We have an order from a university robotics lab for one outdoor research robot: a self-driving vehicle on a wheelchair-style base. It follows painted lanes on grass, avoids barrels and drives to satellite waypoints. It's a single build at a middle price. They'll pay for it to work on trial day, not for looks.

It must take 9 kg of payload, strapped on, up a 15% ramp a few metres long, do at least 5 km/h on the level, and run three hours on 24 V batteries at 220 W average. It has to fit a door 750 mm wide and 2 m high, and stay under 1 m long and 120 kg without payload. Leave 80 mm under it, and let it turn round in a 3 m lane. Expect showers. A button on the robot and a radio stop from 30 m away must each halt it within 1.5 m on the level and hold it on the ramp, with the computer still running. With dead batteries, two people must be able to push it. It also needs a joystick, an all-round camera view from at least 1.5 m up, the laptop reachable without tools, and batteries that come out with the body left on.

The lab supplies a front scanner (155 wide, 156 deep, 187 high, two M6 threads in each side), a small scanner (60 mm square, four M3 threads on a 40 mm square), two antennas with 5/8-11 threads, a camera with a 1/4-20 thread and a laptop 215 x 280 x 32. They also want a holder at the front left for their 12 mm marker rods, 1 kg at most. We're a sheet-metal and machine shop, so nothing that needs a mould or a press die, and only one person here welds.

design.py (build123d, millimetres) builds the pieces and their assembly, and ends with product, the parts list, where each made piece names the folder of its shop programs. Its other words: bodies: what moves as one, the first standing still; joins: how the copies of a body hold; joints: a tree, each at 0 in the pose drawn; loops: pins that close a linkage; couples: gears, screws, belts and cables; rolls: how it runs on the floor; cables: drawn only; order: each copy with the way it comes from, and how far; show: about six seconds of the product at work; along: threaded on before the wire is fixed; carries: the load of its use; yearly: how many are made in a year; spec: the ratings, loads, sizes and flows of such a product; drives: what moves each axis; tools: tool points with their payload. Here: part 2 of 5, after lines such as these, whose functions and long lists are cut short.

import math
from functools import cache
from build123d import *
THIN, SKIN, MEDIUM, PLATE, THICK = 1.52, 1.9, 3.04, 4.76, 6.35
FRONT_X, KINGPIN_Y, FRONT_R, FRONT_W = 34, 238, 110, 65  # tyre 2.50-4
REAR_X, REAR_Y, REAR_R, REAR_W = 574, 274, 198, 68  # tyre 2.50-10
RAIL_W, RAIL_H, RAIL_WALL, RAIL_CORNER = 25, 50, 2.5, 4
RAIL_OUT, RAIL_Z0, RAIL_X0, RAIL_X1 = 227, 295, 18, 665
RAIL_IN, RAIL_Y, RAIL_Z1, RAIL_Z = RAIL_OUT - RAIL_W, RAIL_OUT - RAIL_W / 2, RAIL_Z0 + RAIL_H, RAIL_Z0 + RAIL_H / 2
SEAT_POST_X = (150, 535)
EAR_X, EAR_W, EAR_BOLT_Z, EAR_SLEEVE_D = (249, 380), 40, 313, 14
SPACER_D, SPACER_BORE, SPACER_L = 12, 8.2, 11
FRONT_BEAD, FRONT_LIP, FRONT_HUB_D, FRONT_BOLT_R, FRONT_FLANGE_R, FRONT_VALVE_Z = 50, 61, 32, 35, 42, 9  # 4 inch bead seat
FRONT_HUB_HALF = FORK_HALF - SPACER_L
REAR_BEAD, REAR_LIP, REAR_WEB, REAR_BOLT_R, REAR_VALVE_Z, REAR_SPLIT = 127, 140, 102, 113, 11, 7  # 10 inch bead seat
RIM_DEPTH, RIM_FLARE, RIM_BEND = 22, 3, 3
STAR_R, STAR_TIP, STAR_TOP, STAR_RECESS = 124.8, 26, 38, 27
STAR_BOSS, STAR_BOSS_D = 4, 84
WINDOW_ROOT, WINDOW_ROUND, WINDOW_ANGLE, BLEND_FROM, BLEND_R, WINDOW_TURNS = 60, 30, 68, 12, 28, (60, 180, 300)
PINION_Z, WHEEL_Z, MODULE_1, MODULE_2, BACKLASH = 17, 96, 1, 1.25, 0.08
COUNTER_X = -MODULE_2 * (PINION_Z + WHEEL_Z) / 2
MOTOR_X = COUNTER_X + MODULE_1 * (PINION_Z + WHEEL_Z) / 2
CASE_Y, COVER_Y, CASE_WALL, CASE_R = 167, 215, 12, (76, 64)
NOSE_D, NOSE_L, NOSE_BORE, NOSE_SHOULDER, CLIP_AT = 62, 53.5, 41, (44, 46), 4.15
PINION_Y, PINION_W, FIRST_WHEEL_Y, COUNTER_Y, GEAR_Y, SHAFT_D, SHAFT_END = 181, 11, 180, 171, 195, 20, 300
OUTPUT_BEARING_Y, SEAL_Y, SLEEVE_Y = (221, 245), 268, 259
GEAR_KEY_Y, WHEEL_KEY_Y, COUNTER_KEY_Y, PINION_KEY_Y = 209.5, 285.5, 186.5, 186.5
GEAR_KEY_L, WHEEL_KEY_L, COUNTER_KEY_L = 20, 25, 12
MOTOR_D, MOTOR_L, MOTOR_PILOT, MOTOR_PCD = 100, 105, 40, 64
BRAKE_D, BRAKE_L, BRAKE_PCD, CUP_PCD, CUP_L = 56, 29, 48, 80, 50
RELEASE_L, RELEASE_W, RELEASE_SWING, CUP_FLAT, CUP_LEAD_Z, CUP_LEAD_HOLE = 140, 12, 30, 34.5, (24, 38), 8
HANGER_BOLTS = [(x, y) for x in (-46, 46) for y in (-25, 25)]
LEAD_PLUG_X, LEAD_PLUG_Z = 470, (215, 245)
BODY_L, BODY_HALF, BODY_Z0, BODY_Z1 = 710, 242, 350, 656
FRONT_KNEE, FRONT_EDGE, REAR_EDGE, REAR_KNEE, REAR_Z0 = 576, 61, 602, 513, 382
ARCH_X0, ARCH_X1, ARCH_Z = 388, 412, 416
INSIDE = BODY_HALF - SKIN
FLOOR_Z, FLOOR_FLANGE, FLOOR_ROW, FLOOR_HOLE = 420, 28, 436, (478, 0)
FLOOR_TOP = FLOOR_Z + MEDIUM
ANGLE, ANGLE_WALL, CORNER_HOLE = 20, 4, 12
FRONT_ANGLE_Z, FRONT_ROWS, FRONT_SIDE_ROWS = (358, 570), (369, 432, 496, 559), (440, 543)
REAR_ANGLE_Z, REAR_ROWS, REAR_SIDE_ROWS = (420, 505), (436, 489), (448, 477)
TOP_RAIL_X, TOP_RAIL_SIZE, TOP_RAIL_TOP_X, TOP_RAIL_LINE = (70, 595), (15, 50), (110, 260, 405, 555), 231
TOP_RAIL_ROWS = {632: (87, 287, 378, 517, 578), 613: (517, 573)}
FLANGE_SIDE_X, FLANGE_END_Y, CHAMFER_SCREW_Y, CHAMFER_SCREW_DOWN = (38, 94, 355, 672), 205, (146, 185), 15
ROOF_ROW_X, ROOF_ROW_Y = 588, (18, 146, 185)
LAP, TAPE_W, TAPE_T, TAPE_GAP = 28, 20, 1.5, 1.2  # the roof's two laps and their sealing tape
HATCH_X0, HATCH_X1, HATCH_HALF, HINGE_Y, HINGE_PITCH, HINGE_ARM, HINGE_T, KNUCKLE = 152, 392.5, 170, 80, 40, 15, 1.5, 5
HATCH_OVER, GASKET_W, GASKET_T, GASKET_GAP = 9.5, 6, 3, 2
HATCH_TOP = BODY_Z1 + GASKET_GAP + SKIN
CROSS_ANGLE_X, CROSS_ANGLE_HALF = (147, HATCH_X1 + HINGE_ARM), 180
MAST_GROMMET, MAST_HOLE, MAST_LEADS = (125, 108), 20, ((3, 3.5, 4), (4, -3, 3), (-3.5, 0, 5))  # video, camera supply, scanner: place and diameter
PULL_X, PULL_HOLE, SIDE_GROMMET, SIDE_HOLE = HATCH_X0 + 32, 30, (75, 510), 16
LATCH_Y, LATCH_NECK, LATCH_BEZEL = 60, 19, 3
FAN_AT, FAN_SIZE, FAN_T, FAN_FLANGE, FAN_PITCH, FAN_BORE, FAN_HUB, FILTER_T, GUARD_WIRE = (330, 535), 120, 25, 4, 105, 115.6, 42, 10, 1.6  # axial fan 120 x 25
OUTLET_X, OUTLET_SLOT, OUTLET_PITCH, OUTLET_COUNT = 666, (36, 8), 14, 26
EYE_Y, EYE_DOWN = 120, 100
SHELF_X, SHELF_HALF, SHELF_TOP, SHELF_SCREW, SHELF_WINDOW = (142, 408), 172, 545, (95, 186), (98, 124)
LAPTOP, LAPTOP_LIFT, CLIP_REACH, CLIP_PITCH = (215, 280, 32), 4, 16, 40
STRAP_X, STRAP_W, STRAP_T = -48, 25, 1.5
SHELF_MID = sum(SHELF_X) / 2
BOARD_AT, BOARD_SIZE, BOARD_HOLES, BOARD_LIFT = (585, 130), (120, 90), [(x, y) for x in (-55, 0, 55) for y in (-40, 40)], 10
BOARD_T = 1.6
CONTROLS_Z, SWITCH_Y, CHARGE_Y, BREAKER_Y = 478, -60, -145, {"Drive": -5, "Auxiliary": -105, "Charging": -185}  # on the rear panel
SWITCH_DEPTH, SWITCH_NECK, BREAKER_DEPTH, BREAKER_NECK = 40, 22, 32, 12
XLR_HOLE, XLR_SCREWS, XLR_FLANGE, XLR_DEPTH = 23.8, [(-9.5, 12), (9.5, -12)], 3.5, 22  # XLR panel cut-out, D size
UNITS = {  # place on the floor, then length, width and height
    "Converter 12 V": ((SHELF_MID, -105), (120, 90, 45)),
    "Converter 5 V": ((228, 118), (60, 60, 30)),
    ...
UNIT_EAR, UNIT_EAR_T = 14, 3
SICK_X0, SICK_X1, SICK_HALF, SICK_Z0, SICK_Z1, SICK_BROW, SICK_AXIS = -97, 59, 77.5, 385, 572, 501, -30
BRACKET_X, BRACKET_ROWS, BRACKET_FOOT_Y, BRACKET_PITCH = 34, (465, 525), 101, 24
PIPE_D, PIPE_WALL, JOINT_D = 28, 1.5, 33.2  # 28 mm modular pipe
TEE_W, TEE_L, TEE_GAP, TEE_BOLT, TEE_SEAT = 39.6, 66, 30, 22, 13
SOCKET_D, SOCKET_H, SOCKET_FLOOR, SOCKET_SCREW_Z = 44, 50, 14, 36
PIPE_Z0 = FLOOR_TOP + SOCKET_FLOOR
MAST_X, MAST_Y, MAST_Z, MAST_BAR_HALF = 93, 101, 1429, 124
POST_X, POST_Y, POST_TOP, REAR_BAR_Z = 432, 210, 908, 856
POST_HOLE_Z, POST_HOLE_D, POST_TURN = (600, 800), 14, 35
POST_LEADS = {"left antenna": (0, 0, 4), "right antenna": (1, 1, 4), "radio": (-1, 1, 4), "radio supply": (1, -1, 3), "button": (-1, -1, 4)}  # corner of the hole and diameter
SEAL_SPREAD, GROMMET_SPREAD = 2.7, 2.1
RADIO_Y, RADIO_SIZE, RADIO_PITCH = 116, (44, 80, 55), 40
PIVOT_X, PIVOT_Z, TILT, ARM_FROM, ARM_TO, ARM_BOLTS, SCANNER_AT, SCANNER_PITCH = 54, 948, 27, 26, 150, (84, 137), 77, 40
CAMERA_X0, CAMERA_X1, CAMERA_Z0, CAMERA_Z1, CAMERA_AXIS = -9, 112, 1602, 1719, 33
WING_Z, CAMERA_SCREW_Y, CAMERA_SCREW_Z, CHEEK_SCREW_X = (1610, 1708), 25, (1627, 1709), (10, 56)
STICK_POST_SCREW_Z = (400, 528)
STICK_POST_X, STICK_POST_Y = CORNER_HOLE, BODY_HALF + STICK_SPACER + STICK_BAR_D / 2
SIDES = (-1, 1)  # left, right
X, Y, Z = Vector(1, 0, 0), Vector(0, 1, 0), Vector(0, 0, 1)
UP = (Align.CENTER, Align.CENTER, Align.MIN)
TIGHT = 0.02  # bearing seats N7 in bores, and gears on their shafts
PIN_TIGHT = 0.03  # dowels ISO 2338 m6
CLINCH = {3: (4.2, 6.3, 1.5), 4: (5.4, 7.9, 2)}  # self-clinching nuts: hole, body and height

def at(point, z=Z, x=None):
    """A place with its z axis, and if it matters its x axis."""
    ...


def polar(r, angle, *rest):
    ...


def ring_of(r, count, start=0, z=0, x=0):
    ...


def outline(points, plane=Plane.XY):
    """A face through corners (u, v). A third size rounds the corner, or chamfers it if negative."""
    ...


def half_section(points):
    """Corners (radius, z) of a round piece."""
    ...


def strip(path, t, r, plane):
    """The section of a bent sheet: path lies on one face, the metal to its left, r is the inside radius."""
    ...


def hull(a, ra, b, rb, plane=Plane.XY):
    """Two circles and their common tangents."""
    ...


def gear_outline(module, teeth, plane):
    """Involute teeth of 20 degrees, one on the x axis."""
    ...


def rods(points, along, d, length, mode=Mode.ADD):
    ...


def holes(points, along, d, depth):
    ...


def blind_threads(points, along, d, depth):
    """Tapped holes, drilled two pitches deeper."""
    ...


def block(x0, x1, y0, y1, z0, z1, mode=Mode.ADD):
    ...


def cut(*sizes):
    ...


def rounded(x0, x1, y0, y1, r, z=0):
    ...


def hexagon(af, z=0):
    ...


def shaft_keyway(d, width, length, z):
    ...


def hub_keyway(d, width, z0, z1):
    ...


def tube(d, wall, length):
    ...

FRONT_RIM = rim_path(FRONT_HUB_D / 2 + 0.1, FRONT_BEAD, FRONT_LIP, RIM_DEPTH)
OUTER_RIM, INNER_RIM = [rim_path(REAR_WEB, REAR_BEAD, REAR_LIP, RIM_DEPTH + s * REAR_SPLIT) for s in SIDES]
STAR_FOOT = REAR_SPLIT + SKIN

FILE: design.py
@cache
def make_front_rim():
    with BuildPart() as rim:
        revolve(strip(FRONT_RIM, SKIN, RIM_BEND, Plane.XZ), Axis.Z)
        holes(ring_of(FRONT_BOLT_R, 4, 45), Z, 6.6, SKIN)
        holes([(FRONT_BEAD - 4, 0, FRONT_VALVE_Z)], X, 8, 5)
    return rim.part


def drive_rim(path, valves):
    with BuildPart() as rim:
        revolve(strip(path, SKIN, RIM_BEND, Plane.XZ), Axis.Z)
        holes(ring_of(REAR_BOLT_R, 6, 30), Z, 6.6, SKIN)
        holes(ring_of(REAR_BOLT_R, 3), Z, 9, SKIN)
        for angle in valves:
            holes([polar(REAR_BEAD - 4, angle, REAR_VALVE_Z + REAR_SPLIT)], polar(1, angle), 8, 5)
    return rim.part


@cache
def make_outer_rim():
    return drive_rim(OUTER_RIM, [])


@cache
def make_inner_rim():
    return drive_rim(INNER_RIM, [-60])


def tyre_section(bead, lip, r, width, opening):
    side = [(bead, RIM_DEPTH, RIM_BEND), (lip, RIM_DEPTH + RIM_FLARE), (lip + 12, width / 2, 18), (r, width / 2, 30)]
    with BuildSketch(Plane.XZ) as section:
        add(outline(side + [(p[0], -p[1], *p[2:]) for p in side[::-1]]))
        with Locations(((bead + r - 6) / 2, 0)):
            Circle((r - 8 - bead) / 2 - 1, mode=Mode.SUBTRACT)
        with Locations((bead + 6, 0)):
            Rectangle(16, 2 * opening, mode=Mode.SUBTRACT)
    return section.sketch


def tread(r, width, z):
    """The tyre's radius at z from its middle."""
    return r - 30 + math.sqrt(30**2 - max(abs(z) - (width / 2 - 30), 0) ** 2)


def grooves(r, width, places):
    for z in places:
        revolve(half_section([(tread(r, width, z) - 2, z - 0.8), (r + 1, z - 0.8), (r + 1, z + 0.8), (tread(r, width, z) - 2, z + 0.8)]), Axis.Z, mode=Mode.SUBTRACT)


@cache
def make_front_tyre():
    with BuildPart() as tyre:
        revolve(tyre_section(FRONT_BEAD, FRONT_LIP, FRONT_R, FRONT_W, FRONT_VALVE_Z + 4), Axis.Z)
        grooves(FRONT_R, FRONT_W, (-17, -6, 6, 17))
    return tyre.part


@cache
def make_drive_tyre():
    steps = 30
    with BuildPart() as tyre:
        revolve(tyre_section(REAR_BEAD, REAR_LIP, REAR_R, REAR_W, REAR_VALVE_Z + 4), Axis.Z)
        grooves(REAR_R, REAR_W, (-19, -7, 7, 19))
        notches = [at(polar(tread(REAR_R, REAR_W, z) - 1.9, (k + shift) * 360 / steps, s * z), polar(1, (k + shift) * 360 / steps), Z)
                   for z, shift in ((8.4, 0), (17.6, 0.5)) for s in SIDES for k in range(steps)]
        with Locations(*notches):  # the ribs' edges step in and out
            Box(2.4, 18, 6, align=UP, mode=Mode.SUBTRACT)
    return tyre.part


@cache
def make_inner_tube(bead, r, valve_z, valve_r, valve_top):
    middle, size = (bead + r - 6) / 2, (r - 8 - bead) / 2 - 1.3
    with BuildPart() as inner:
        Torus(middle, size)
        rods([(valve_r - 2, 0, valve_z)], X, 7, bead + 12 - valve_r)
        rods([(valve_r, 0, valve_z - 3)], Z, 7.6, valve_top - valve_z + 3)  # bent valve with its cap
        Torus(middle, size - 1.2, mode=Mode.SUBTRACT)
    return inner.part


@cache
def make_front_hub():
    bore, h, seat = (22 - 0.75 * TIGHT) / 2, FRONT_HUB_HALF, FRONT_HUB_HALF - 7
    with BuildPart() as hub:
        revolve(half_section([(bore, -h, -0.5), (FRONT_HUB_D / 2, -h, -0.8), (FRONT_HUB_D / 2, SKIN), (FRONT_FLANGE_R, SKIN), (FRONT_FLANGE_R, SKIN + 4, -0.5), (FRONT_HUB_D / 2, SKIN + 4, 2),
                              (FRONT_HUB_D / 2, h, -0.8), (bore, h, -0.5), (bore, seat), (9, seat), (9, -seat), (bore, -seat)]), Axis.Z)
        holes(ring_of(FRONT_BOLT_R, 4, 45, SKIN), Z, 6.6, 4)
    return hub.part


@cache
def make_sleeve(bore, outside, length, edge=0.3):
    with BuildPart() as sleeve:
        revolve(half_section([(bore / 2, 0), (outside / 2, 0, -edge), (outside / 2, length, -edge), (bore / 2, length)]), Axis.Z)
    return sleeve.part


def make_spacer():
    return make_sleeve(SPACER_BORE, SPACER_D, SPACER_L)


def make_rail_sleeve():
    """Its chamfers take the welds, which are dressed flush."""
    return make_sleeve(9, EAR_SLEEVE_D - 0.1, RAIL_W, 1.4)


def make_hub_spacer():
    return make_sleeve(SPACER_BORE, SPACER_D, 2 * (FRONT_HUB_HALF - 7))


def make_bearing_spacer():
    return make_sleeve(SHAFT_D + 0.1, 27, OUTPUT_BEARING_Y[1] - OUTPUT_BEARING_Y[0] - 14)


def make_hub_washer():
    return make_sleeve(8.5, 30, 4)


def blend(z):
    """How far a spoke's flank has rolled in at height z."""
    return BLEND_R - math.sqrt(BLEND_R**2 - max(z - BLEND_FROM, 0) ** 2)


@cache
def make_window_cutter():
    """The room between two spokes, about the x axis."""
    centre, top = Vector(WINDOW_ROOT + WINDOW_ROUND, 0), STAR_TOP + 1
    with BuildPart() as room:
        start = Plane(centre, x_dir=polar(1, 90 + WINDOW_ANGLE), z_dir=polar(1, WINDOW_ANGLE))
        with BuildSketch(start) as flank:
            with BuildLine():
                Polyline((WINDOW_ROUND + blend(top), top), (0, top), (0, -10), (WINDOW_ROUND, -10), (WINDOW_ROUND, BLEND_FROM))
                RadiusArc((WINDOW_ROUND, BLEND_FROM), (WINDOW_ROUND + blend(top), top), BLEND_R)
            make_face()
        extrude(flank.sketch, 120)
        mirror(about=Plane.XZ)
        revolve(flank.sketch, Axis(centre, Z), 180 - 2 * WINDOW_ANGLE)
        extrude(outline([(centre.X, 0), *[tuple(centre + Vector(polar(120, s * WINDOW_ANGLE)))[:2] for s in SIDES]], Plane.XY.offset(-10)), top + 10)
    return room.part


@cache
def make_spoke_centre():
    """Three domed spokes that lie on the outer rim half; z = 0 is the wheel's middle."""
    with BuildPart() as star:
        revolve(half_section([(SHAFT_D / 2, -STAR_BOSS, -0.5), (STAR_BOSS_D / 2, -STAR_BOSS, -1), (STAR_BOSS_D / 2, STAR_FOOT), (STAR_R, STAR_FOOT, -3), (STAR_R, STAR_TIP, 3), (62, STAR_TOP, 300), (28, STAR_TOP, 3),
                              (17, STAR_RECESS), (SHAFT_D / 2, STAR_RECESS)]), Axis.Z)
        with Locations(*[Rot(0, 0, a) for a in WINDOW_TURNS]):
            add(make_window_cutter(), mode=Mode.SUBTRACT)
        hub_keyway(SHAFT_D, 6, -STAR_BOSS, STAR_RECESS)
        blind_threads(ring_of(REAR_BOLT_R, 3, 0, STAR_FOOT), Z, 8, 14.2)
    return star.part


# ---------------------------------------------------------------- gearmotor

WALL_LINE = (CASE_R[0] - CASE_WALL / 2, CASE_R[1] - CASE_WALL / 2)
CASE_SCREWS = [Vector(polar(WALL_LINE[0], a)) for a in (-95, -35, 35, 95)] + [Vector(polar(WALL_LINE[1], a)) + X * COUNTER_X for a in (150, 210)]
CASE_DOWELS = [Vector(WALL_LINE[0], 0), Vector(polar(WALL_LINE[1], 120)) + X * COUNTER_X]
MOTOR_SCREWS = ring_of(MOTOR_PCD / 2, 4, 45, x=MOTOR_X)
CASE_H, COVER_T = COVER_Y - CASE_Y, RAIL_OUT - COVER_Y
COUNTER_SEAT, OUTPUT_SEAT, SEAL_SEAT, CLIP_GROOVE = 26 - TIGHT, 47 - TIGHT, 47, (49.5, 1.85)
COUNTER_DEPTH, COUNTER_PLAY, SEAT_RELIEF, LEAD_IN, CAP_SEAT = 8, 0.3, 20, 0.5, (9.5, 5.5)


def case_outline(inset=0, z=0):
    return hull((0, 0), CASE_R[0] - inset, (COUNTER_X, 0), CASE_R[1] - inset, Plane.XY.offset(z))


def lifted(points, z):
    return [Vector(p) + Z * z for p in points]


def seat(point, along, d, depth):
    holes([point], along, d, depth)
    with Locations(at(point, along)):
        Cone(d / 2 + LEAD_IN, d / 2, LEAD_IN, align=UP, mode=Mode.SUBTRACT)


def counter_seat(z, along):
    """Seat of a 6000 bearing, relieved behind its inner ring."""
    seat((COUNTER_X, 0, z), along, COUNTER_SEAT, COUNTER_DEPTH)
    holes([(COUNTER_X, 0, z)], along, SEAT_RELIEF, COUNTER_DEPTH + 1)


@cache
def make_gear_case():
    with BuildPart() as case:
        extrude(case_outline(), CASE_H, dir=Z)
        extrude(case_outline(CASE_WALL, CASE_WALL), CASE_H, dir=Z, mode=Mode.SUBTRACT)
        holes([(MOTOR_X, 0)], Z, MOTOR_PILOT, CASE_WALL)
        holes(MOTOR_SCREWS, Z, 5.5, CASE_WALL)
        holes(lifted(MOTOR_SCREWS, CASE_WALL), -Z, *CAP_SEAT)
        counter_seat(CASE_WALL, -Z)
        blind_threads(lifted(CASE_SCREWS, CASE_H), -Z, 5, 12)
        holes(lifted(CASE_DOWELS, CASE_H), -Z, 4 - PIN_TIGHT, 10)
    return case.part


@cache
def make_gear_cover():
    """The nose takes two 6204 bearings, a DIN 472 circlip and a shaft seal."""
    with BuildPart() as cover:
        extrude(case_outline(), COVER_T, dir=Z)
        Cylinder(NOSE_D / 2, NOSE_L, align=UP)
        holes([(0, 0)], Z, NOSE_BORE, NOSE_L)
        seat((0, 0, 0), Z, OUTPUT_SEAT, NOSE_SHOULDER[0])
        seat((0, 0, NOSE_L), -Z, SEAL_SEAT, NOSE_L - NOSE_SHOULDER[1])
        holes([(0, 0, CLIP_AT)], Z, *CLIP_GROOVE)
        counter_seat(0, Z)
        holes(CASE_SCREWS, Z, 5.5, COVER_T)
        holes(lifted(CASE_SCREWS, COVER_T), -Z, *CAP_SEAT)
        holes(CASE_DOWELS, Z, 4 + PIN_TIGHT, COVER_T)
        holes(HANGER_BOLTS, Z, 8, COVER_T)
    return cover.part


@cache
def make_motor_pinion():
    with BuildPart() as pinion:
        extrude(gear_outline(MODULE_1, PINION_Z, Plane.XY), PINION_W, dir=Z)
        holes([(0, 0)], Z, 8, PINION_W)
        hub_keyway(8, 2, 0, PINION_W)
    return pinion.part


FIRST_WHEEL_FACE, COUNTER_FACE, GEAR_FACE = (1, 11), (23, 42), (0, 17)
FIRST_WHEEL_BODY = [(7, 0, -0.4), (13, 0), (13, 14), (7, 14, -0.4)]
JOURNAL_D, GEAR_SEAT_D, COUNTER_L, GEAR_L = 10 + TIGHT / 4, 14 + TIGHT, 52, OUTPUT_BEARING_Y[0] - GEAR_Y
FLOATING_D, FLOATING_Z = 10 - TIGHT / 4, COUNTER_L - COUNTER_DEPTH - COUNTER_PLAY  # this journal, h5, slides into the cover's bearing
COUNTER_BODY = [(0, 0), (JOURNAL_D / 2, 0, -0.5), (JOURNAL_D / 2, 8), (GEAR_SEAT_D / 2, 8, -0.4), (GEAR_SEAT_D / 2, COUNTER_FACE[0]), (7, COUNTER_FACE[1]), (7, FLOATING_Z),
                (FLOATING_D / 2, FLOATING_Z), (FLOATING_D / 2, COUNTER_L, -0.5), (0, COUNTER_L)]
GEAR_BODY = [(14.5, 0), (16, 0), (16, GEAR_L - 1), (14, GEAR_L - 1), (14, GEAR_L), (SHAFT_D / 2, GEAR_L), (SHAFT_D / 2, 3, -0.5), (14.5, 3)]


def toothed(module, teeth, face, bore):
    extrude(gear_outline(module, teeth, Plane.XY.offset(face[0])), face[1] - face[0], dir=Z)
    if bore:
        holes([(0, 0, face[0])], Z, bore, face[1] - face[0])


@cache
def make_first_wheel():
    with BuildPart() as wheel:
        toothed(MODULE_1, WHEEL_Z, FIRST_WHEEL_FACE, 20)
        revolve(half_section(FIRST_WHEEL_BODY), Axis.Z)
        holes(ring_of(29, 6, 30), Z, 20, 14)
        hub_keyway(14, 5, 0, 14)
    return wheel.part


@cache
def make_countershaft():
    with BuildPart() as shaft:
        toothed(MODULE_2, PINION_Z, COUNTER_FACE, 0)
        revolve(half_section(COUNTER_BODY), Axis.Z)
        shaft_keyway(14, 5, COUNTER_KEY_L, COUNTER_KEY_Y - COUNTER_Y)
    return shaft.part


@cache
def make_output_gear():
    with BuildPart() as gear:
        toothed(MODULE_2, WHEEL_Z, GEAR_FACE, 30)
        revolve(half_section(GEAR_BODY), Axis.Z)
        holes(ring_of(37, 6, 30), Z, 25, GEAR_FACE[1])
        hub_keyway(SHAFT_D, 6, 0, GEAR_L)
    return gear.part


@cache
def make_output_shaft():
    """The wheel bolt draws gear, bearings, sleeve and hub against the head."""
    end = SHAFT_END - GEAR_Y
    with BuildPart() as shaft:
        revolve(half_section([(0, 0), (14, 0, -0.5), (14, 3), (SHAFT_D / 2, 3), (SHAFT_D / 2, SLEEVE_Y - GEAR_Y), (SHAFT_D / 2 - 0.02, SLEEVE_Y - GEAR_Y + 1), (SHAFT_D / 2 - 0.02, end, -0.8), (0, end)]), Axis.Z)
        shaft_keyway(SHAFT_D, 6, GEAR_KEY_L, GEAR_KEY_Y - GEAR_Y)
        shaft_keyway(SHAFT_D, 6, WHEEL_KEY_L, WHEEL_KEY_Y - GEAR_Y)
        blind_threads([(0, 0, end)], -Z, 8, 23)
    return shaft.part


@cache
def make_seal_sleeve():
    length = REAR_Y - STAR_BOSS - SLEEVE_Y
    with BuildPart() as sleeve:
        revolve(half_section([(SHAFT_D / 2 + 0.05, 0), (14, 0), (15, 2.5), (15, length, -0.3), (SHAFT_D / 2 + 0.05, length)]), Axis.Z)
    return sleeve.part


@cache
def make_motor_stator():
    """Steel can between two end bells, with tie bolts and brush caps; z = 0 is the flange."""
    r = MOTOR_D / 2
    with BuildPart() as stator:
        revolve(half_section([(6.05, 3), (MOTOR_PILOT / 2 - 0.03, 3, -0.5), (MOTOR_PILOT / 2 - 0.03, 0), (r, 0, -1), (r, -14), (r - 5, -14), (r - 5, -76), (r, -76), (r, -MOTOR_L, -1),
                              (6.05, -MOTOR_L), (6.05, -94), (31.5, -94), (31.5, -14), (6.05, -14)]), Axis.Z)
        rods(ring_of(r - 2.4, 4, 45, -76), Z, 4, 62)
        for s in SIDES:
            rods([(0, s * (r - 4), -90)], Y * s, 18, 7)
        holes(ring_of(MOTOR_PCD / 2, 4, 45), -Z, 5, 12)
        holes(ring_of(BRAKE_PCD / 2, 3, 0, -MOTOR_L), Z, 3, 10)
        holes(ring_of(CUP_PCD / 2, 2, 90, -MOTOR_L), Z, 4, 10)
    return stator.part


@cache
def make_motor_rotor():
    shoulder, tail = PINION_Y - CASE_Y, -MOTOR_L - BRAKE_L - 12
    with BuildPart() as rotor:
        revolve(half_section([(0, tail), (4, tail, -0.5), (4, -MOTOR_L), (6, -MOTOR_L), (6, -92), (14, -92), (14, -77), (26, -77, 4), (26, -70), (31, -70), (31, -22), (26, -22),
                              (26, -15, 4), (6, -15), (6, shoulder), (3.985, shoulder), (3.985, shoulder + PINION_W, -0.5), (0, shoulder + PINION_W)]), Axis.Z)
        shaft_keyway(8, 2, 10, PINION_KEY_Y - CASE_Y)
        shaft_keyway(8, 2, 8, -MOTOR_L - 5)
    return rotor.part


@cache
def make_brake_body():
    """Coil body and sprung plate, on three sleeves."""
    with BuildPart() as body:
        revolve(half_section([(7.5, 5.1), (BRAKE_D / 2 - 0.5, 5.1), (BRAKE_D / 2 - 0.5, 8), (BRAKE_D / 2, 8), (BRAKE_D / 2, BRAKE_L, -0.5), (7.5, BRAKE_L)]), Axis.Z)
        rods(ring_of(BRAKE_PCD / 2, 3), Z, 5.5, 6)
        holes(ring_of(BRAKE_PCD / 2, 3), Z, 3.2, BRAKE_L)
    return body.part


@cache
def make_brake_release():
    """A cam ring round the brake's sleeves. Pushed down, it wedges the sprung plate off the disc, latches, and opens a switch that locks the drives out."""
    with BuildPart() as lever:
        rods([(0, 0, 0.2)], Z, 63.4, 4.8)
        block(0, RELEASE_L - 5, -RELEASE_W / 2, RELEASE_W / 2, 1, 4)
        holes([(0, 0)], Z, BRAKE_PCD + 5.7, 5)
        extrude(rounded(RELEASE_L - 40, RELEASE_L, -8, 8, 6, -1), 7)  # grip
    return lever.part


@cache
def make_brake_disc():
    with BuildPart() as disc:
        revolve(half_section([(4, 0.1), (20, 0.1), (20, 5), (7, 5), (7, 10), (4, 10)]), Axis.Z)
        hub_keyway(8, 2, 0, 10)
    return disc.part


@cache
def make_encoder_body():
    with BuildPart() as body:
        revolve(half_section([(4.5, 0), (BRAKE_D / 2, 0), (BRAKE_D / 2, 3), (19, 3), (19, 15, 1.5), (0, 15), (0, 13), (15.5, 13), (15.5, 3), (4.5, 3)]), Axis.Z)
        holes(ring_of(BRAKE_PCD / 2, 3), Z, 3.2, 3)
    return body.part


@cache
def make_encoder_disc():
    with BuildPart() as disc:
        revolve(half_section([(4, 3.2), (7, 3.2), (7, 8), (15, 8), (15, 9), (7, 9), (7, 11), (4, 11)]), Axis.Z)
    return disc.part


@cache
def make_brake_cover():
    """The release ring closes its notch, and the leads enter a flat at the front through grommets."""
    flank = Vector(polar(RELEASE_W / 2 + 0.05, 90 + RELEASE_SWING / 2))
    near, far = [flank + Vector(polar(r, RELEASE_SWING / 2)) for r in (20, 60)]
    with BuildPart() as cup:
        revolve(half_section([(32, 0), (47, 0), (47, 4), (CUP_FLAT, 18), (CUP_FLAT, CUP_L, -1), (0, CUP_L), (0, CUP_L - 2), (32, CUP_L - 2)]), Axis.Z)
        block(-CUP_FLAT, 2 - CUP_FLAT, -8, 8, 14, CUP_L - 1)
        cut(2 - CUP_FLAT, 0, -6, 6, 18, CUP_L - 2)
        extrude(outline([(near.X, -near.Y), (far.X, -far.Y), (far.X, far.Y), (near.X, near.Y)]), 4.4, mode=Mode.SUBTRACT)
        holes(ring_of(CUP_PCD / 2, 2, 90), Z, 4.5, 5)
        holes(ring_of(CUP_PCD / 2, 2, 90, 5), Z, 9, CUP_L)
        holes([(0, 0, z) for z in CUP_LEAD_Z], -X, CUP_LEAD_HOLE, 40)
    return cup.part


@cache
def make_lead_plug():
    """Both halves, mated."""
    h = LEAD_PLUG_Z[1] - LEAD_PLUG_Z[0]
    with BuildPart() as plug:
        revolve(half_section([(0, 0), (5, 0, -1.5), (5, h / 2 - 4), (6, h / 2 - 4), (6, h / 2 + 4), (5, h / 2 + 4), (5, h, -1.5), (0, h)]), Axis.Z)
    return plug.part


# ---------------------------------------------------------------- body


def slope(edge, knee):
    """The way down a chamfer, and its outward normal."""
    down = (Vector(knee) - Vector(edge)).normalized()
    return down, Vector(math.copysign(down.Z, down.X), 0, abs(down.X))


FRONT_TOP, REAR_TOP = Vector(FRONT_EDGE, 0, BODY_Z1), Vector(REAR_EDGE, 0, BODY_Z1)
FRONT_DOWN, FRONT_OUT = slope(FRONT_TOP, (0, 0, FRONT_KNEE))
REAR_DOWN, REAR_OUT = slope(REAR_TOP, (BODY_L, 0, REAR_KNEE))
FRONT_CHAMFER_SCREWS = [FRONT_TOP + FRONT_DOWN * CHAMFER_SCREW_DOWN + Y * s * y for s in SIDES for y in CHAMFER_SCREW_Y]
ROOF_SCREWS = [(ROOF_ROW_X, s * y, BODY_Z1) for s in SIDES for y in ROOF_ROW_Y]
LASHING_EYES = [at(REAR_TOP + REAR_DOWN * EYE_DOWN + Y * s * EYE_Y, REAR_OUT, REAR_DOWN) for s in SIDES]
LAP_T = 2 * SKIN + TAPE_GAP
CORNER_Y = BODY_HALF - CORNER_HOLE - 2
FRONT_SCREWS = [(0, s * CORNER_Y, z) for s in SIDES for z in FRONT_ROWS] + [(0, s * FLANGE_END_Y, FLOOR_ROW) for s in SIDES]
REAR_SCREWS = [(BODY_L, s * CORNER_Y, z) for s in SIDES for z in REAR_ROWS] + [(BODY_L, y, FLOOR_ROW) for y in (-FLANGE_END_Y, 0, FLANGE_END_Y)]
FLANGE_ROWS = [([(x, s * BODY_HALF, FLOOR_ROW) for x in FLANGE_SIDE_X], -Y * s) for s in SIDES]
FLANGE_ROWS += [([p for p in points if abs(p[1]) < CORNER_Y], inward) for points, inward in ((FRONT_SCREWS, X), (REAR_SCREWS, -X))]
WALL_SCREWS = [(CORNER_HOLE, z) for z in FRONT_SIDE_ROWS] + [(BODY_L - CORNER_HOLE, z) for z in REAR_SIDE_ROWS] + [(x, z) for z, xs in TOP_RAIL_ROWS.items() for x in xs]
FAN_SCREWS = [(a * FAN_PITCH / 2, b * FAN_PITCH / 2) for a in SIDES for b in SIDES]
TOP_SCREWS = [(x, s * TOP_RAIL_LINE, BODY_Z1) for s in SIDES for x in TOP_RAIL_TOP_X]
HINGE_ROW = [s * HINGE_Y + k * HINGE_PITCH / 2 for s in SIDES for k in SIDES]
PIPE_FEET = [(MAST_X, s * MAST_Y) for s in SIDES] + [(POST_X, s * POST_Y) for s in SIDES]
SEAT_POSTS = [(x, s * RAIL_Y) for s in SIDES for x in SEAT_POST_X]
BRACKET_FEET = [(BRACKET_X + k * BRACKET_PITCH / 2, s * BRACKET_FOOT_Y) for s in SIDES for k in SIDES]
SHELF_FEET = [(SHELF_MID + k * SHELF_SCREW[0], s * SHELF_SCREW[1]) for s in SIDES for k in SIDES]
BOARD_FEET = [(BOARD_AT[0] + x, BOARD_AT[1] + y) for x, y in BOARD_HOLES]
CLIPS = [Pos(SHELF_MID, 0) * Rot(0, 0, 90 * k) * Pos(0, LAPTOP[1 - k % 2] / 2 + CLIP_REACH) for k in range(4)]
CLIP_SCREWS = [tuple((clip * Pos(s * CLIP_PITCH / 2, 0)).position)[:2] for clip in CLIPS for s in SIDES]


def unit_screws(name):
    return [(s * (UNITS[name][1][0] + UNIT_EAR) / 2, 0) for s in SIDES]


UNIT_FEET = [(place[0] + x, place[1]) for name, (place, _) in UNITS.items() for x, _ in unit_screws(name)]


@cache
def make_floor():
    x0, x1, top, notch = SKIN, BODY_L - SKIN, FLOOR_Z + FLOOR_FLANGE, ANGLE + 4
    with BuildPart() as floor:
        extrude(strip([(x0, top), (x0, FLOOR_Z), (x1, FLOOR_Z), (x1, top)], MEDIUM, 4, Plane.XZ), INSIDE - notch, both=True)
        extrude(strip([(-INSIDE, top), (-INSIDE, FLOOR_Z), (INSIDE, FLOOR_Z), (INSIDE, top)], MEDIUM, 4, Plane.YZ.offset(BODY_L / 2)), (x1 - x0) / 2 - notch, both=True)
        extrude(rounded(-10, SICK_X1 + 4, -SICK_HALF - 1, SICK_HALF + 1, 3, FLOOR_Z), FLOOR_FLANGE, mode=Mode.SUBTRACT)
        for points, d in ((SEAT_POSTS + PIPE_FEET, 9), (BRACKET_FEET, 5.5), (UNIT_FEET + SHELF_FEET, CLINCH[4][0]), (BOARD_FEET, 3.4), ([FLOOR_HOLE], 50)):
            holes(lifted(points, FLOOR_Z), Z, d, MEDIUM)
        for points, inward in FLANGE_ROWS:
            holes(points, inward, CLINCH[4][0], SKIN + MEDIUM)
        with BuildSketch(Plane.XY.offset(FLOOR_Z)):  # the cooling air leaves downward, out of the rain
            with Locations((OUTLET_X, 0)):
                with GridLocations(0, OUTLET_PITCH, 1, OUTLET_COUNT):
                    SlotOverall(*OUTLET_SLOT)
        extrude(amount=MEDIUM, mode=Mode.SUBTRACT)
    return floor.part


@cache
def make_left_panel():
    """Flat: its y is the robot's height. The slot clears the kingpin's nut."""
    with BuildPart() as panel:
        extrude(outline([(0, BODY_Z0), (FRONT_X - 13, BODY_Z0), (FRONT_X - 13, 396, 5), (FRONT_X + 13, 396, 5), (FRONT_X + 13, BODY_Z0), (ARCH_X0, BODY_Z0, 4), (ARCH_X1, ARCH_Z, 70),
                         (BODY_L, ARCH_Z), (BODY_L, REAR_KNEE, 4), (REAR_EDGE, BODY_Z1, 4), (FRONT_EDGE, BODY_Z1, 4), (0, FRONT_KNEE, 4)]), SKIN)
        holes(WALL_SCREWS + [(x, FLOOR_ROW) for x in FLANGE_SIDE_X], Z, 4.8, SKIN)
    return panel.part

@cache
def make_right_panel():
    with BuildPart() as panel:
        add(make_left_panel())
        holes([SIDE_GROMMET], Z, SIDE_HOLE, SKIN)  # for the joystick's lead
        holes([(STICK_POST_X, z) for z in STICK_POST_SCREW_Z], Z, 6.6, SKIN)
        holes([FAN_AT], Z, FAN_BORE, SKIN)
        holes([Vector(FAN_AT) + Vector(p) for p in FAN_SCREWS], Z, 4.5, SKIN)
    return panel.part


@cache
def make_front_panel():
    with BuildPart() as panel:
        extrude(strip([(FRONT_EDGE, BODY_Z1), (0, FRONT_KNEE), (0, BODY_Z0)], SKIN, 2, Plane.XZ), INSIDE - 0.2, both=True)
        cut(-1, 3, -SICK_HALF - 1, SICK_HALF + 1, SICK_Z0 - 1, FRONT_KNEE - 2)
        with Locations(at(Vector(0, 0, FRONT_KNEE) - FRONT_DOWN * 4, FRONT_DOWN, Y)):  # the opening runs through the bend
            Box(2 * SICK_HALF + 2, 12, 10, align=UP, mode=Mode.SUBTRACT)
        holes(FRONT_SCREWS, X, 4.8, SKIN)
        holes(FRONT_CHAMFER_SCREWS, -FRONT_OUT, 4.8, SKIN)
    return panel.part


@cache
def make_rear_panel():
    """Its flange lies under the roof, which sheds the rain over it."""
    bend, rail = REAR_TOP + REAR_DOWN * (SKIN + TAPE_GAP) / -REAR_DOWN.Z, INSIDE - TOP_RAIL_SIZE[0]
    with BuildPart() as panel:
        extrude(strip([(BODY_L, REAR_Z0), (BODY_L, REAR_KNEE), (bend.X, bend.Z), (REAR_EDGE - LAP, bend.Z)], SKIN, 2, Plane.XZ), INSIDE - 0.2, both=True)
        for s in SIDES:
            cut(REAR_EDGE - LAP, TOP_RAIL_X[1] + 0.5, s * (rail - 0.5), s * INSIDE, bend.Z - SKIN, bend.Z)
        holes(REAR_SCREWS, -X, 4.8, SKIN)
        holes(ROOF_SCREWS, -Z, CLINCH[4][0], LAP_T)
        holes([eye.position for eye in LASHING_EYES], -REAR_OUT, 6.6, SKIN)
        holes([(BODY_L, SWITCH_Y, CONTROLS_Z)], -X, SWITCH_NECK + 0.5, SKIN)
        holes([(BODY_L, y, CONTROLS_Z) for y in BREAKER_Y.values()], -X, BREAKER_NECK + 0.5, SKIN)
        holes([(BODY_L, CHARGE_Y, CONTROLS_Z)], -X, XLR_HOLE, SKIN)
        holes([(BODY_L, CHARGE_Y + y, CONTROLS_Z + z) for y, z in XLR_SCREWS], -X, 3.2, SKIN)
    return panel.part


def hatch_opening(wider=0, z=BODY_Z1):
    inset = HATCH_OVER - wider
    return rounded(HATCH_X0 + inset, HATCH_X1 - inset, inset - HATCH_HALF, HATCH_HALF - inset, 4 + wider, z)


@cache
def make_top_panel():
    """Its flange lies on sealing tape under the front panel's chamfer. Its side edges and its screws are bedded in sealant, which is not drawn"""
    front = FRONT_TOP - X * (SKIN + TAPE_GAP) / FRONT_DOWN.Z
    path = [(p.X, p.Z) for p in (REAR_TOP, front, front + FRONT_DOWN * (LAP + 2))]
    with BuildPart() as panel:
        extrude(strip(path, SKIN, 2, Plane.XZ), INSIDE - 0.2, both=True)
        extrude(hatch_opening(), -SKIN, mode=Mode.SUBTRACT)
        holes(TOP_SCREWS + ROOF_SCREWS + [(x, y, BODY_Z1) for x in CROSS_ANGLE_X for y in HINGE_ROW], -Z, 4.8, SKIN)
        holes(lifted(PIPE_FEET, BODY_Z1), -Z, PIPE_D + 0.6, SKIN)
        holes(lifted([MAST_GROMMET], BODY_Z1), -Z, MAST_HOLE, SKIN)
        holes(FRONT_CHAMFER_SCREWS, -FRONT_OUT, CLINCH[4][0], LAP_T + 1)
    return panel.part


@cache
def make_seam_tape(half, screw_ys):
    with BuildPart() as tape:
        Box(TAPE_W, 2 * half, TAPE_T, align=UP)
        holes([(0, s * y) for s in SIDES for y in screw_ys], Z, 4.5, TAPE_T)
    return tape.part


@cache
def make_hatch_gasket():
    """It stands on the roof as a dam round the opening, and the hatch laps over it."""
    with BuildPart() as gasket:
        extrude(hatch_opening(1 + GASKET_W, 0), GASKET_T)
        extrude(hatch_opening(1, 0), GASKET_T, mode=Mode.SUBTRACT)
    return gasket.part


@cache
def make_hatch():
    with BuildPart() as hatch:
        extrude(rounded(HATCH_X0 + 0.5 - HATCH_X1, -0.5, -HATCH_HALF, HATCH_HALF, 4), SKIN)
        holes([(-HINGE_ARM, y) for y in HINGE_ROW], Z, 4.5, SKIN)
        holes([(PULL_X - HATCH_X1, 0)], Z, PULL_HOLE, SKIN)
        holes([(PULL_X - HATCH_X1, s * LATCH_Y) for s in SIDES], Z, LATCH_NECK + 0.2, SKIN)
    return hatch.part


@cache
def make_hatch_pull():
    """A closed cup, with a lip for a fingertip."""
    r = PULL_HOLE / 2 - 0.1
    with BuildPart() as pull:
        revolve(half_section([(0, -12), (r, -12, 2), (r, 0), (r + 3, 0), (r + 3, 1, 0.6), (r - 4, 1, 0.4), (r - 4, -1), (r - 1.5, -1), (r - 1.5, -10.5, 1), (0, -10.5)]), Axis.Z)
    return pull.part


LATCH_GRIP = HATCH_TOP - (BODY_Z1 - SKIN - ANGLE)  # the tongue turns under the front cross angle


@cache
def make_latch_body():
    """z = 0 is the hatch's top."""
    r = LATCH_NECK / 2
    with BuildPart() as body:
        revolve(half_section([(5.05, -LATCH_GRIP), (9, -LATCH_GRIP, -1), (9, -SKIN - 3), (13, -SKIN - 3), (13, -SKIN), (r, -SKIN), (r, LATCH_BEZEL), (5.05, LATCH_BEZEL)]), Axis.Z)
    return body.part


@cache
def make_latch_tongue():
    with BuildPart() as tongue:
        extrude(hull((0, 0), 8.5, (-26, 0), 7, Plane.XY.offset(-LATCH_GRIP)), 3, dir=-Z)
        top = tongue.faces().sort_by(Axis.Z)[-1]
        chamfer(top.edges(), 4.5, 2, reference=top)  # the ramp that draws the hatch down on its gasket
        rods([(0, 0, -LATCH_GRIP)], -Z, 18, 3)
        rods([(0, 0, -LATCH_GRIP)], Z, 10, LATCH_GRIP + LATCH_BEZEL + 0.1)
        extrude(rounded(-8.5, 8.5, -2, 2, 1.5, LATCH_BEZEL + 0.1), 6)  # finger bar
    return tongue.part


@cache
def make_latch_bezel():
    with BuildPart() as bezel:
        revolve(half_section([(LATCH_NECK / 2, 0), (13, 0), (13, LATCH_BEZEL, -1.5), (LATCH_NECK / 2, LATCH_BEZEL)]), Axis.Z)
    return bezel.part


@cache
def make_fan_frame():
    """z = 0 is its inlet, on the panel."""
    half = FAN_SIZE / 2
    with BuildPart() as frame:
        for z in (0, FAN_T - FAN_FLANGE):
            extrude(rounded(-half, half, -half, half, 6, z), FAN_FLANGE)
        rods([(0, 0, 0)], Z, FAN_SIZE - 0.4, FAN_T)
        rods(FAN_SCREWS, Z, 8, FAN_T)
        holes([(0, 0)], Z, FAN_BORE, FAN_T)
        holes(FAN_SCREWS, Z, 4.3, FAN_T)
        with Locations((0, 0, FAN_T - 3.4)):  # the motor's base, on four struts
            Cylinder(FAN_HUB / 2, 3.4, align=UP)
            Box(FAN_BORE + 1, 4.4, 3.4, align=UP)
            Box(4.4, FAN_BORE + 1, 3.4, align=UP)
    return frame.part


@cache
def make_fan_rotor():
    h = FAN_T - 4.2
    with BuildPart() as rotor:
        with Locations(*[Rot(0, 0, k * 360 / 7) * Pos(FAN_BORE / 4 + 6, 0, h / 2 + 0.6) * Rot(45, 0, 0) for k in range(7)]):
            Box(FAN_BORE / 2 - 16, 24, 1.4)
        rods([(0, 0, 0.6)], Z, FAN_HUB, h)
    return rotor.part


@cache
def make_fan_guard():
    """Rings of wire on a cross, drawn flat"""
    with BuildPart() as guard:
        for d in range(112, 20, -15):
            tube(d, GUARD_WIRE, GUARD_WIRE)
        with PolarLocations(0, 2, 45, 180):
            Box(FAN_PITCH * math.sqrt(2), 2 * GUARD_WIRE, GUARD_WIRE, align=UP)
        rods(FAN_SCREWS, Z, 9, GUARD_WIRE)
        holes(FAN_SCREWS, Z, 4.5, GUARD_WIRE)
    return guard.part


@cache
def make_fan_filter():
    """Louvres that shed the rain, with y up; the filter mat behind them is not drawn"""
    half = FAN_SIZE / 2 + 4
    with BuildPart() as grille:
        extrude(rounded(-half, half, -half, half, 8), FILTER_T)
        holes([(0, 0)], Z, FAN_BORE, FILTER_T)
        with BuildPart():
            with Locations(*[Pos(0, y, FILTER_T / 2 + 1) * Rot(-40, 0, 0) for y in range(-48, 49, 8)]):
                Box(FAN_SIZE, 10, 1.2)
            Cylinder(FAN_BORE / 2 + 1, FILTER_T, align=UP, mode=Mode.INTERSECT)
        holes(FAN_SCREWS, Z, 4.5, FILTER_T)
    return grille.part


def angle_bar(w, h, length):
    extrude(outline([(0, 0), (w, 0), (w, ANGLE_WALL), (ANGLE_WALL, ANGLE_WALL), (ANGLE_WALL, h), (0, h)]), length)


def corner_angle(span, end_rows, side_rows, post_rows=()):
    """Its holes are the same from either end, so that one piece serves both sides."""
    with BuildPart() as bar:
        angle_bar(ANGLE, ANGLE, span[1] - span[0])
        holes([(0, INSIDE - CORNER_Y, z - span[0]) for z in end_rows], X, 4, ANGLE_WALL)
        holes([(CORNER_HOLE - SKIN, 0, z) for z in {z - span[0] for z in side_rows} | {span[1] - z for z in side_rows}], Y, 4, ANGLE_WALL)
        for z in post_rows:
            holes([(CORNER_HOLE - SKIN, 0, z - span[0])], Y, 6.6, ANGLE_WALL)
    return bar.part


@cache
def make_front_angle():
    return corner_angle(FRONT_ANGLE_Z, FRONT_ROWS, FRONT_SIDE_ROWS, STICK_POST_SCREW_Z)


@cache
def make_rear_angle():
    return corner_angle(REAR_ANGLE_Z, REAR_ROWS, REAR_SIDE_ROWS)


@cache
def make_top_rail():
    with BuildPart() as bar:
        angle_bar(*TOP_RAIL_SIZE, TOP_RAIL_X[1] - TOP_RAIL_X[0])
        for z, xs in TOP_RAIL_ROWS.items():  # the same from either end
            holes([(0, BODY_Z1 - SKIN - z, u) for u in {x - TOP_RAIL_X[0] for x in xs} | {TOP_RAIL_X[1] - x for x in xs}], X, 4, ANGLE_WALL)
        holes([(INSIDE - TOP_RAIL_LINE, 0, x - TOP_RAIL_X[0]) for x in TOP_RAIL_TOP_X], Y, 4, ANGLE_WALL)
    return bar.part


@cache
def make_cross_angle():
    with BuildPart() as bar:
        angle_bar(ANGLE, ANGLE, 2 * CROSS_ANGLE_HALF)
        holes([(ANGLE - 6, 0, y + CROSS_ANGLE_HALF) for y in HINGE_ROW], Y, 4, ANGLE_WALL)
    return bar.part


@cache
def make_shelf():
    """With the laptop lifted out, a hand reaches the fuses and a driver the units' screws through its window."""
    h, toe = SHELF_TOP - FLOOR_TOP, SHELF_SCREW[1] + 10
    with BuildPart() as shelf:
        extrude(strip([(toe, SKIN), (SHELF_HALF, SKIN), (SHELF_HALF, h), (-SHELF_HALF, h), (-SHELF_HALF, SKIN), (-toe, SKIN)], SKIN, 2, Plane.YZ), (SHELF_X[1] - SHELF_X[0]) / 2, both=True)
        holes([(x - SHELF_MID, y) for x, y in SHELF_FEET], Z, 5, SKIN)
        holes([(x - SHELF_MID, y, h) for x, y in CLIP_SCREWS], -Z, CLINCH[4][0], SKIN)
        extrude(rounded(-SHELF_WINDOW[0], SHELF_WINDOW[0], -SHELF_WINDOW[1], SHELF_WINDOW[1], 10, h), -SKIN, mode=Mode.SUBTRACT)
        for y in [s * (LAPTOP[1] + STRAP_T) / 2 for s in SIDES]:
            extrude(rounded(STRAP_X - STRAP_W / 2 - 2, STRAP_X + STRAP_W / 2 + 2, y - 2.5, y + 2.5, 2, h), -SKIN, mode=Mode.SUBTRACT)
    return shelf.part


@cache
def make_laptop_stop():
    edge = 0.5 - CLIP_REACH
    with BuildPart() as stop:
        extrude(strip([(edge, 22), (edge, 0), (9, 0)], THIN, 2, Plane.YZ), 32, both=True)
        holes([(s * CLIP_PITCH / 2, 0) for s in SIDES], Z, 4.5, THIN)
    return stop.part


@cache
def make_laptop_strap():
    """It draws the laptop onto its pads. Undone, it lets the screen open up through the hatch, or the laptop lift out."""
    half, top = LAPTOP[1] / 2, LAPTOP_LIFT + LAPTOP[2]
    with BuildPart() as strap:
        for out, mode in ((STRAP_T, Mode.ADD), (0, Mode.SUBTRACT)):
            extrude(outline([(s * (half + out), z, r + out) for s, z, r in ((-1, -SKIN - out, 0.5), (1, -SKIN - out, 0.5), (1, top + out, 3), (-1, top + out, 3))], Plane.YZ),
                    STRAP_W / 2, both=True, mode=mode)
    return strap.part


@cache
def make_laptop_pad():
    with BuildPart() as pad:
        Box(30, 15, 1.5 * LAPTOP_LIFT, align=UP)
    return pad.part


@cache
def make_laptop():
    with BuildPart() as laptop:
        extrude(rounded(-LAPTOP[0] / 2, LAPTOP[0] / 2, -LAPTOP[1] / 2, LAPTOP[1] / 2, 10), LAPTOP[2])
        fillet(laptop.faces().sort_by(Axis.Z)[-1].edges(), 3)
        cut(-LAPTOP[0] / 2, LAPTOP[0] / 2 - 18, -LAPTOP[1] / 2, LAPTOP[1] / 2, 22, 23)  # between keyboard and screen
    return laptop.part


@cache
def make_unit(name):
    """A bought case with a row of keyed sockets on top, and two ears that are screwed down from above."""
    length, width, h = UNITS[name][1]
    with BuildPart() as case:
        extrude(rounded(-length / 2, length / 2, -width / 2, width / 2, 5), h)
        chamfer(case.faces().sort_by(Axis.Z)[-1].edges(), 1.5)
        if name.startswith("Converter"):
            for y in range(14, width // 2 - 4, 8):
                for s in SIDES:
                    cut(-length / 2, length / 2, s * y, s * (y + 4), h - 10, h)
        block(10 - length / 2, length / 2 - 10, -7, 7, h, h + 5)
        extrude(rounded(-length / 2 - UNIT_EAR, length / 2 + UNIT_EAR, -12, 12, 4), UNIT_EAR_T)
        holes(unit_screws(name), Z, 4.5, UNIT_EAR_T)
    return case.part


@cache
def make_gateway_board():
    with BuildPart() as board:
        Box(*BOARD_SIZE, BOARD_T, align=UP)
        holes(BOARD_HOLES, Z, 3.2, BOARD_T)
    return board.part


@cache
def make_main_switch():
    """Its case lies behind the panel, at z = 0."""
    with BuildPart() as switch:
        extrude(rounded(-25, 25, -25, 25, 5), -SWITCH_DEPTH)
        rods([(0, 0, 0)], Z, SWITCH_NECK, 9)
        rods([(0, 0, 9)], Z, 8, 8)
    return switch.part


@cache
def make_switch_knob():
    with BuildPart() as knob:
        revolve(half_section([(0, 0), (16, 0), (16, 5, 1), (0, 5)]), Axis.Z)
        extrude(rounded(-6, 6, -20, 20, 4), 18)
        holes([(0, 0)], Z, 8, 8)
    return knob.part


@cache
def make_switch_nut():
    with BuildPart() as nut:
        extrude(hexagon(27), 5)
        holes([(0, 0)], Z, SWITCH_NECK, 5)
    return nut.part


@cache
def make_breaker():
    """Its case lies behind the panel, at z = 0."""
    with BuildPart() as breaker:
        extrude(rounded(-8, 8, -15, 15, 2), -BREAKER_DEPTH)
        rods([(0, 0, 0)], Z, BREAKER_NECK, 9)
        rods([(0, 0, 9)], Z, 7, 6)  # reset button
    return breaker.part


@cache
def make_breaker_boot():
    """A nut with a soft cap over the button."""
    with BuildPart() as boot:
        extrude(hexagon(16), 5)
        revolve(half_section([(0, 5), (7.5, 5), (7.5, 15, 4), (0, 15)]), Axis.Z)
        holes([(0, 0)], Z, BREAKER_NECK, 7.5)
        holes([(0, 0)], Z, 8, 13.5)
    return boot.part


@cache
def make_charging_socket():
    """Its tapped flange lies behind the panel, at z = 0."""
    face = 2.5
    with BuildPart() as socket:
        extrude(rounded(-13, 13, -15.5, 15.5, 3.5), -XLR_FLANGE)
        rods([(0, 0, face)], -Z, XLR_HOLE - 0.3, face + XLR_DEPTH)
        revolve(half_section([(7.8, -12), (9.7, -12), (9.7, face), (7.8, face)]), Axis.Z, mode=Mode.SUBTRACT)
        holes([(-4, 0, face), (4, 0, face), (0, -3.8, face)], -Z, 2.5, 14)
        holes(XLR_SCREWS, -Z, 3, XLR_FLANGE)
    return socket.part


@cache
def make_charging_cap():
    """Its skirt is pushed into the socket's ring; z = 0 is the socket's face."""
    with BuildPart() as cap:
        revolve(half_section([(0, 0), (8, 0), (8, -6), (10.2, -6, -1), (10.2, 0), (12, 0), (12, 3, 1), (0, 3)]), Axis.Z)
        extrude(rounded(-5, 5, 8, 18, 2), 2)  # tab
    return cap.part


# ---------------------------------------------------------------- front scanner; x = 0 is the front panel, z = 0 its underside

SICK_H, SICK_SILL, SICK_LINTEL = SICK_Z1 - SICK_Z0, 9, SICK_BROW - SICK_Z0


@cache
def make_front_scanner():
    with BuildPart() as housing:
        block(SICK_X0, SICK_X1, -SICK_HALF, SICK_HALF, 0, SICK_H)
        fillet(housing.edges(), 2)
        extrude(outline([(SICK_X0 - 1, SICK_SILL), (-30, SICK_SILL, 20), (-6, SICK_SILL + 14, 10), (-6, SICK_LINTEL), (SICK_X0 - 1, SICK_LINTEL)], Plane.XZ), SICK_HALF + 1, both=True, mode=Mode.SUBTRACT)
        cut(-40, 20, -70, 70, SICK_SILL, SICK_LINTEL)
        cut(SICK_X0, SICK_X0 + 1, -14, 36, SICK_H - 28, SICK_H - 6)  # status lamps
        cut(-52, -12, -42, 6, SICK_H - 1.5, SICK_H)  # drying cartridge
        holes([(SICK_AXIS, 0, SICK_LINTEL)], Z, 12.1, 20)
        for s in SIDES:
            block(24, 54, s * 8, s * 62, SICK_H, SICK_H + 20)  # supply and data plugs
            holes([(BRACKET_X, s * SICK_HALF, z - SICK_Z0) for z in BRACKET_ROWS], -Y * s, 6, 10)
    return housing.part


@cache
def make_front_scanner_window():
    with BuildPart() as window:
        for z0, z1, r in ((SICK_SILL, SICK_SILL + 14, 69), (SICK_SILL + 14, SICK_SILL + 22, 66), (SICK_LINTEL - 20, SICK_LINTEL, 68)):
            extrude(outline([(20, -r), (20, r), (SICK_AXIS + 4 - r, r, 44), (SICK_AXIS + 4 - r, -r, 44)], Plane.XY.offset(z0)), z1 - z0)
        with Locations((SICK_AXIS, 0, SICK_SILL + 22)):
            Cone(57, 63.5, SICK_LINTEL - SICK_SILL - 42, align=UP)
        block(SICK_AXIS + 8, 20, -60, 60, SICK_SILL, SICK_LINTEL)
        cut(20, 40, -70, 70, 0, SICK_H)
        holes([(SICK_AXIS, 0, SICK_SILL + 6)], Z, 94, SICK_LINTEL)
    return window.part


@cache
def make_scanner_mirror(d, height, shaft):
    """A drum cut at 45 degrees, on its motor shaft."""
    with BuildPart() as drum:
        Cylinder(d / 2, height, align=UP)
        split(bisect_by=Plane((0, 0, height - d / 2 - 1), z_dir=(-1, 0, 1)), keep=Keep.BOTTOM)
        rods([(0, 0, 0)], -Z, *shaft)
    return drum.part


@cache
def make_scanner_bracket():
    toe, top = BRACKET_FOOT_Y + 10 - SICK_HALF, BRACKET_ROWS[1] + 14 - FLOOR_TOP
    with BuildPart() as bracket:
        extrude(strip([(0, top), (0, 0), (toe, 0)], MEDIUM, 4, Plane.YZ), 22, both=True)
        holes([(0, 0, z - FLOOR_TOP) for z in BRACKET_ROWS], Y, 7, MEDIUM)
        holes([(s * BRACKET_PITCH / 2, BRACKET_FOOT_Y - SICK_HALF) for s in SIDES], Z, 6, MEDIUM)
    return bracket.part


# ---------------------------------------------------------------- pipework


@cache
def make_pipe_socket():
    with BuildPart() as socket:
        revolve(half_section([(4, 0), (SOCKET_D / 2, 0, -0.5), (SOCKET_D / 2, SOCKET_H, -1), (PIPE_D / 2 + 0.1, SOCKET_H, -1), (PIPE_D / 2 + 0.1, SOCKET_FLOOR), (4, SOCKET_FLOOR)]), Axis.Z)
        holes([(0, 0, SOCKET_SCREW_Z)], X, 6, SOCKET_D / 2)
    return socket.part


def pipe(length, cross_holes=(), d=PIPE_D, wall=PIPE_WALL):
    """cross_holes: (distance from the start, direction, diameter), through both walls; their screws are drawn to 1 N m only, which leaves the pipe round."""
    with BuildPart() as piece:
        tube(d, wall, length)
        for z, way, size in cross_holes:
            holes([Z * z - way * d / 2], way, size, d)
    return piece.part


@cache
def make_mast_upright():
    return pipe(MAST_Z - TEE_GAP - PIPE_Z0)


@cache
def make_mast_crossbar():
    return pipe(2 * MAST_BAR_HALF)


@cache
def make_camera_post():
    return pipe(CAMERA_Z1 - 1 - MAST_Z - TEE_GAP, [(z - MAST_Z - TEE_GAP, Y, 4.5) for z in WING_Z])


@cache
def make_scanner_arm():
    return pipe(ARM_TO - ARM_FROM, [(s - ARM_FROM, X, 5.5) for s in ARM_BOLTS])


@cache
def make_rear_post():
    with BuildPart() as post:
        tube(PIPE_D, PIPE_WALL, POST_TOP - PIPE_Z0)
        holes([(0, 0, z - PIPE_Z0) for z in POST_HOLE_Z], X, POST_HOLE_D, PIPE_D)  # the leads run inside
    return post.part


@cache
def make_post_grommet(*leads):
    """Bent to the pipe, on whose axis its origin lies. Inside the body it is open; in the rain it is blind, and pierced for these leads."""
    inside, outside = PIPE_D / 2 - PIPE_WALL, PIPE_D / 2
    with BuildPart() as grommet:
        for r0, r1, d in ((outside, outside + 2, POST_HOLE_D + 4), (inside - 2, inside, POST_HOLE_D + 4), (inside, outside, POST_HOLE_D)):
            with BuildPart():
                revolve(half_section([(r0, -d), (r1, -d), (r1, d), (r0, d)]), Axis.Z)
                rods([(0, 0, 0)], X, d, PIPE_D, Mode.INTERSECT)
        for y, z, d in [POST_LEADS[name] for name in leads] or [(0, 0, POST_HOLE_D - 4)]:
            holes([(0, y * SEAL_SPREAD, z * SEAL_SPREAD)], X, d, PIPE_D)
    return grommet.part


@cache
def make_rear_crossbar():
    half = POST_Y - TEE_GAP
    return pipe(2 * half, [(half + RADIO_Y + s * RADIO_PITCH / 2, X, 5.5) for s in SIDES])


@cache
def make_tee_half():
    """Half of a bought tee joint: the through pipe lies along x, the branch along -z."""
    with BuildPart() as half:
        rods([(-TEE_W / 2, 0, 0)], X, JOINT_D, TEE_W)
        rods([(0, 0, -2)], -Z, JOINT_D - 0.4, TEE_L - 2)
        for z in (-38, -46):  # beads
            revolve(half_section([(15, z - 3), (JOINT_D / 2 + 1.2, z, 2), (15, z + 3)]), Axis.Z)
        holes([(-TEE_W / 2, 0, 0)], X, PIPE_D, TEE_W)
        holes([(0, 0, -TEE_GAP)], -Z, PIPE_D, TEE_L)
        holes([(0, TEE_SEAT, -TEE_BOLT)], Y, 17, 5)
        holes([(0, 0, -TEE_BOLT)], Y, 6.6, TEE_SEAT)
        split(bisect_by=Plane.XZ.offset(-0.5), keep=Keep.BOTTOM)
    return half.part
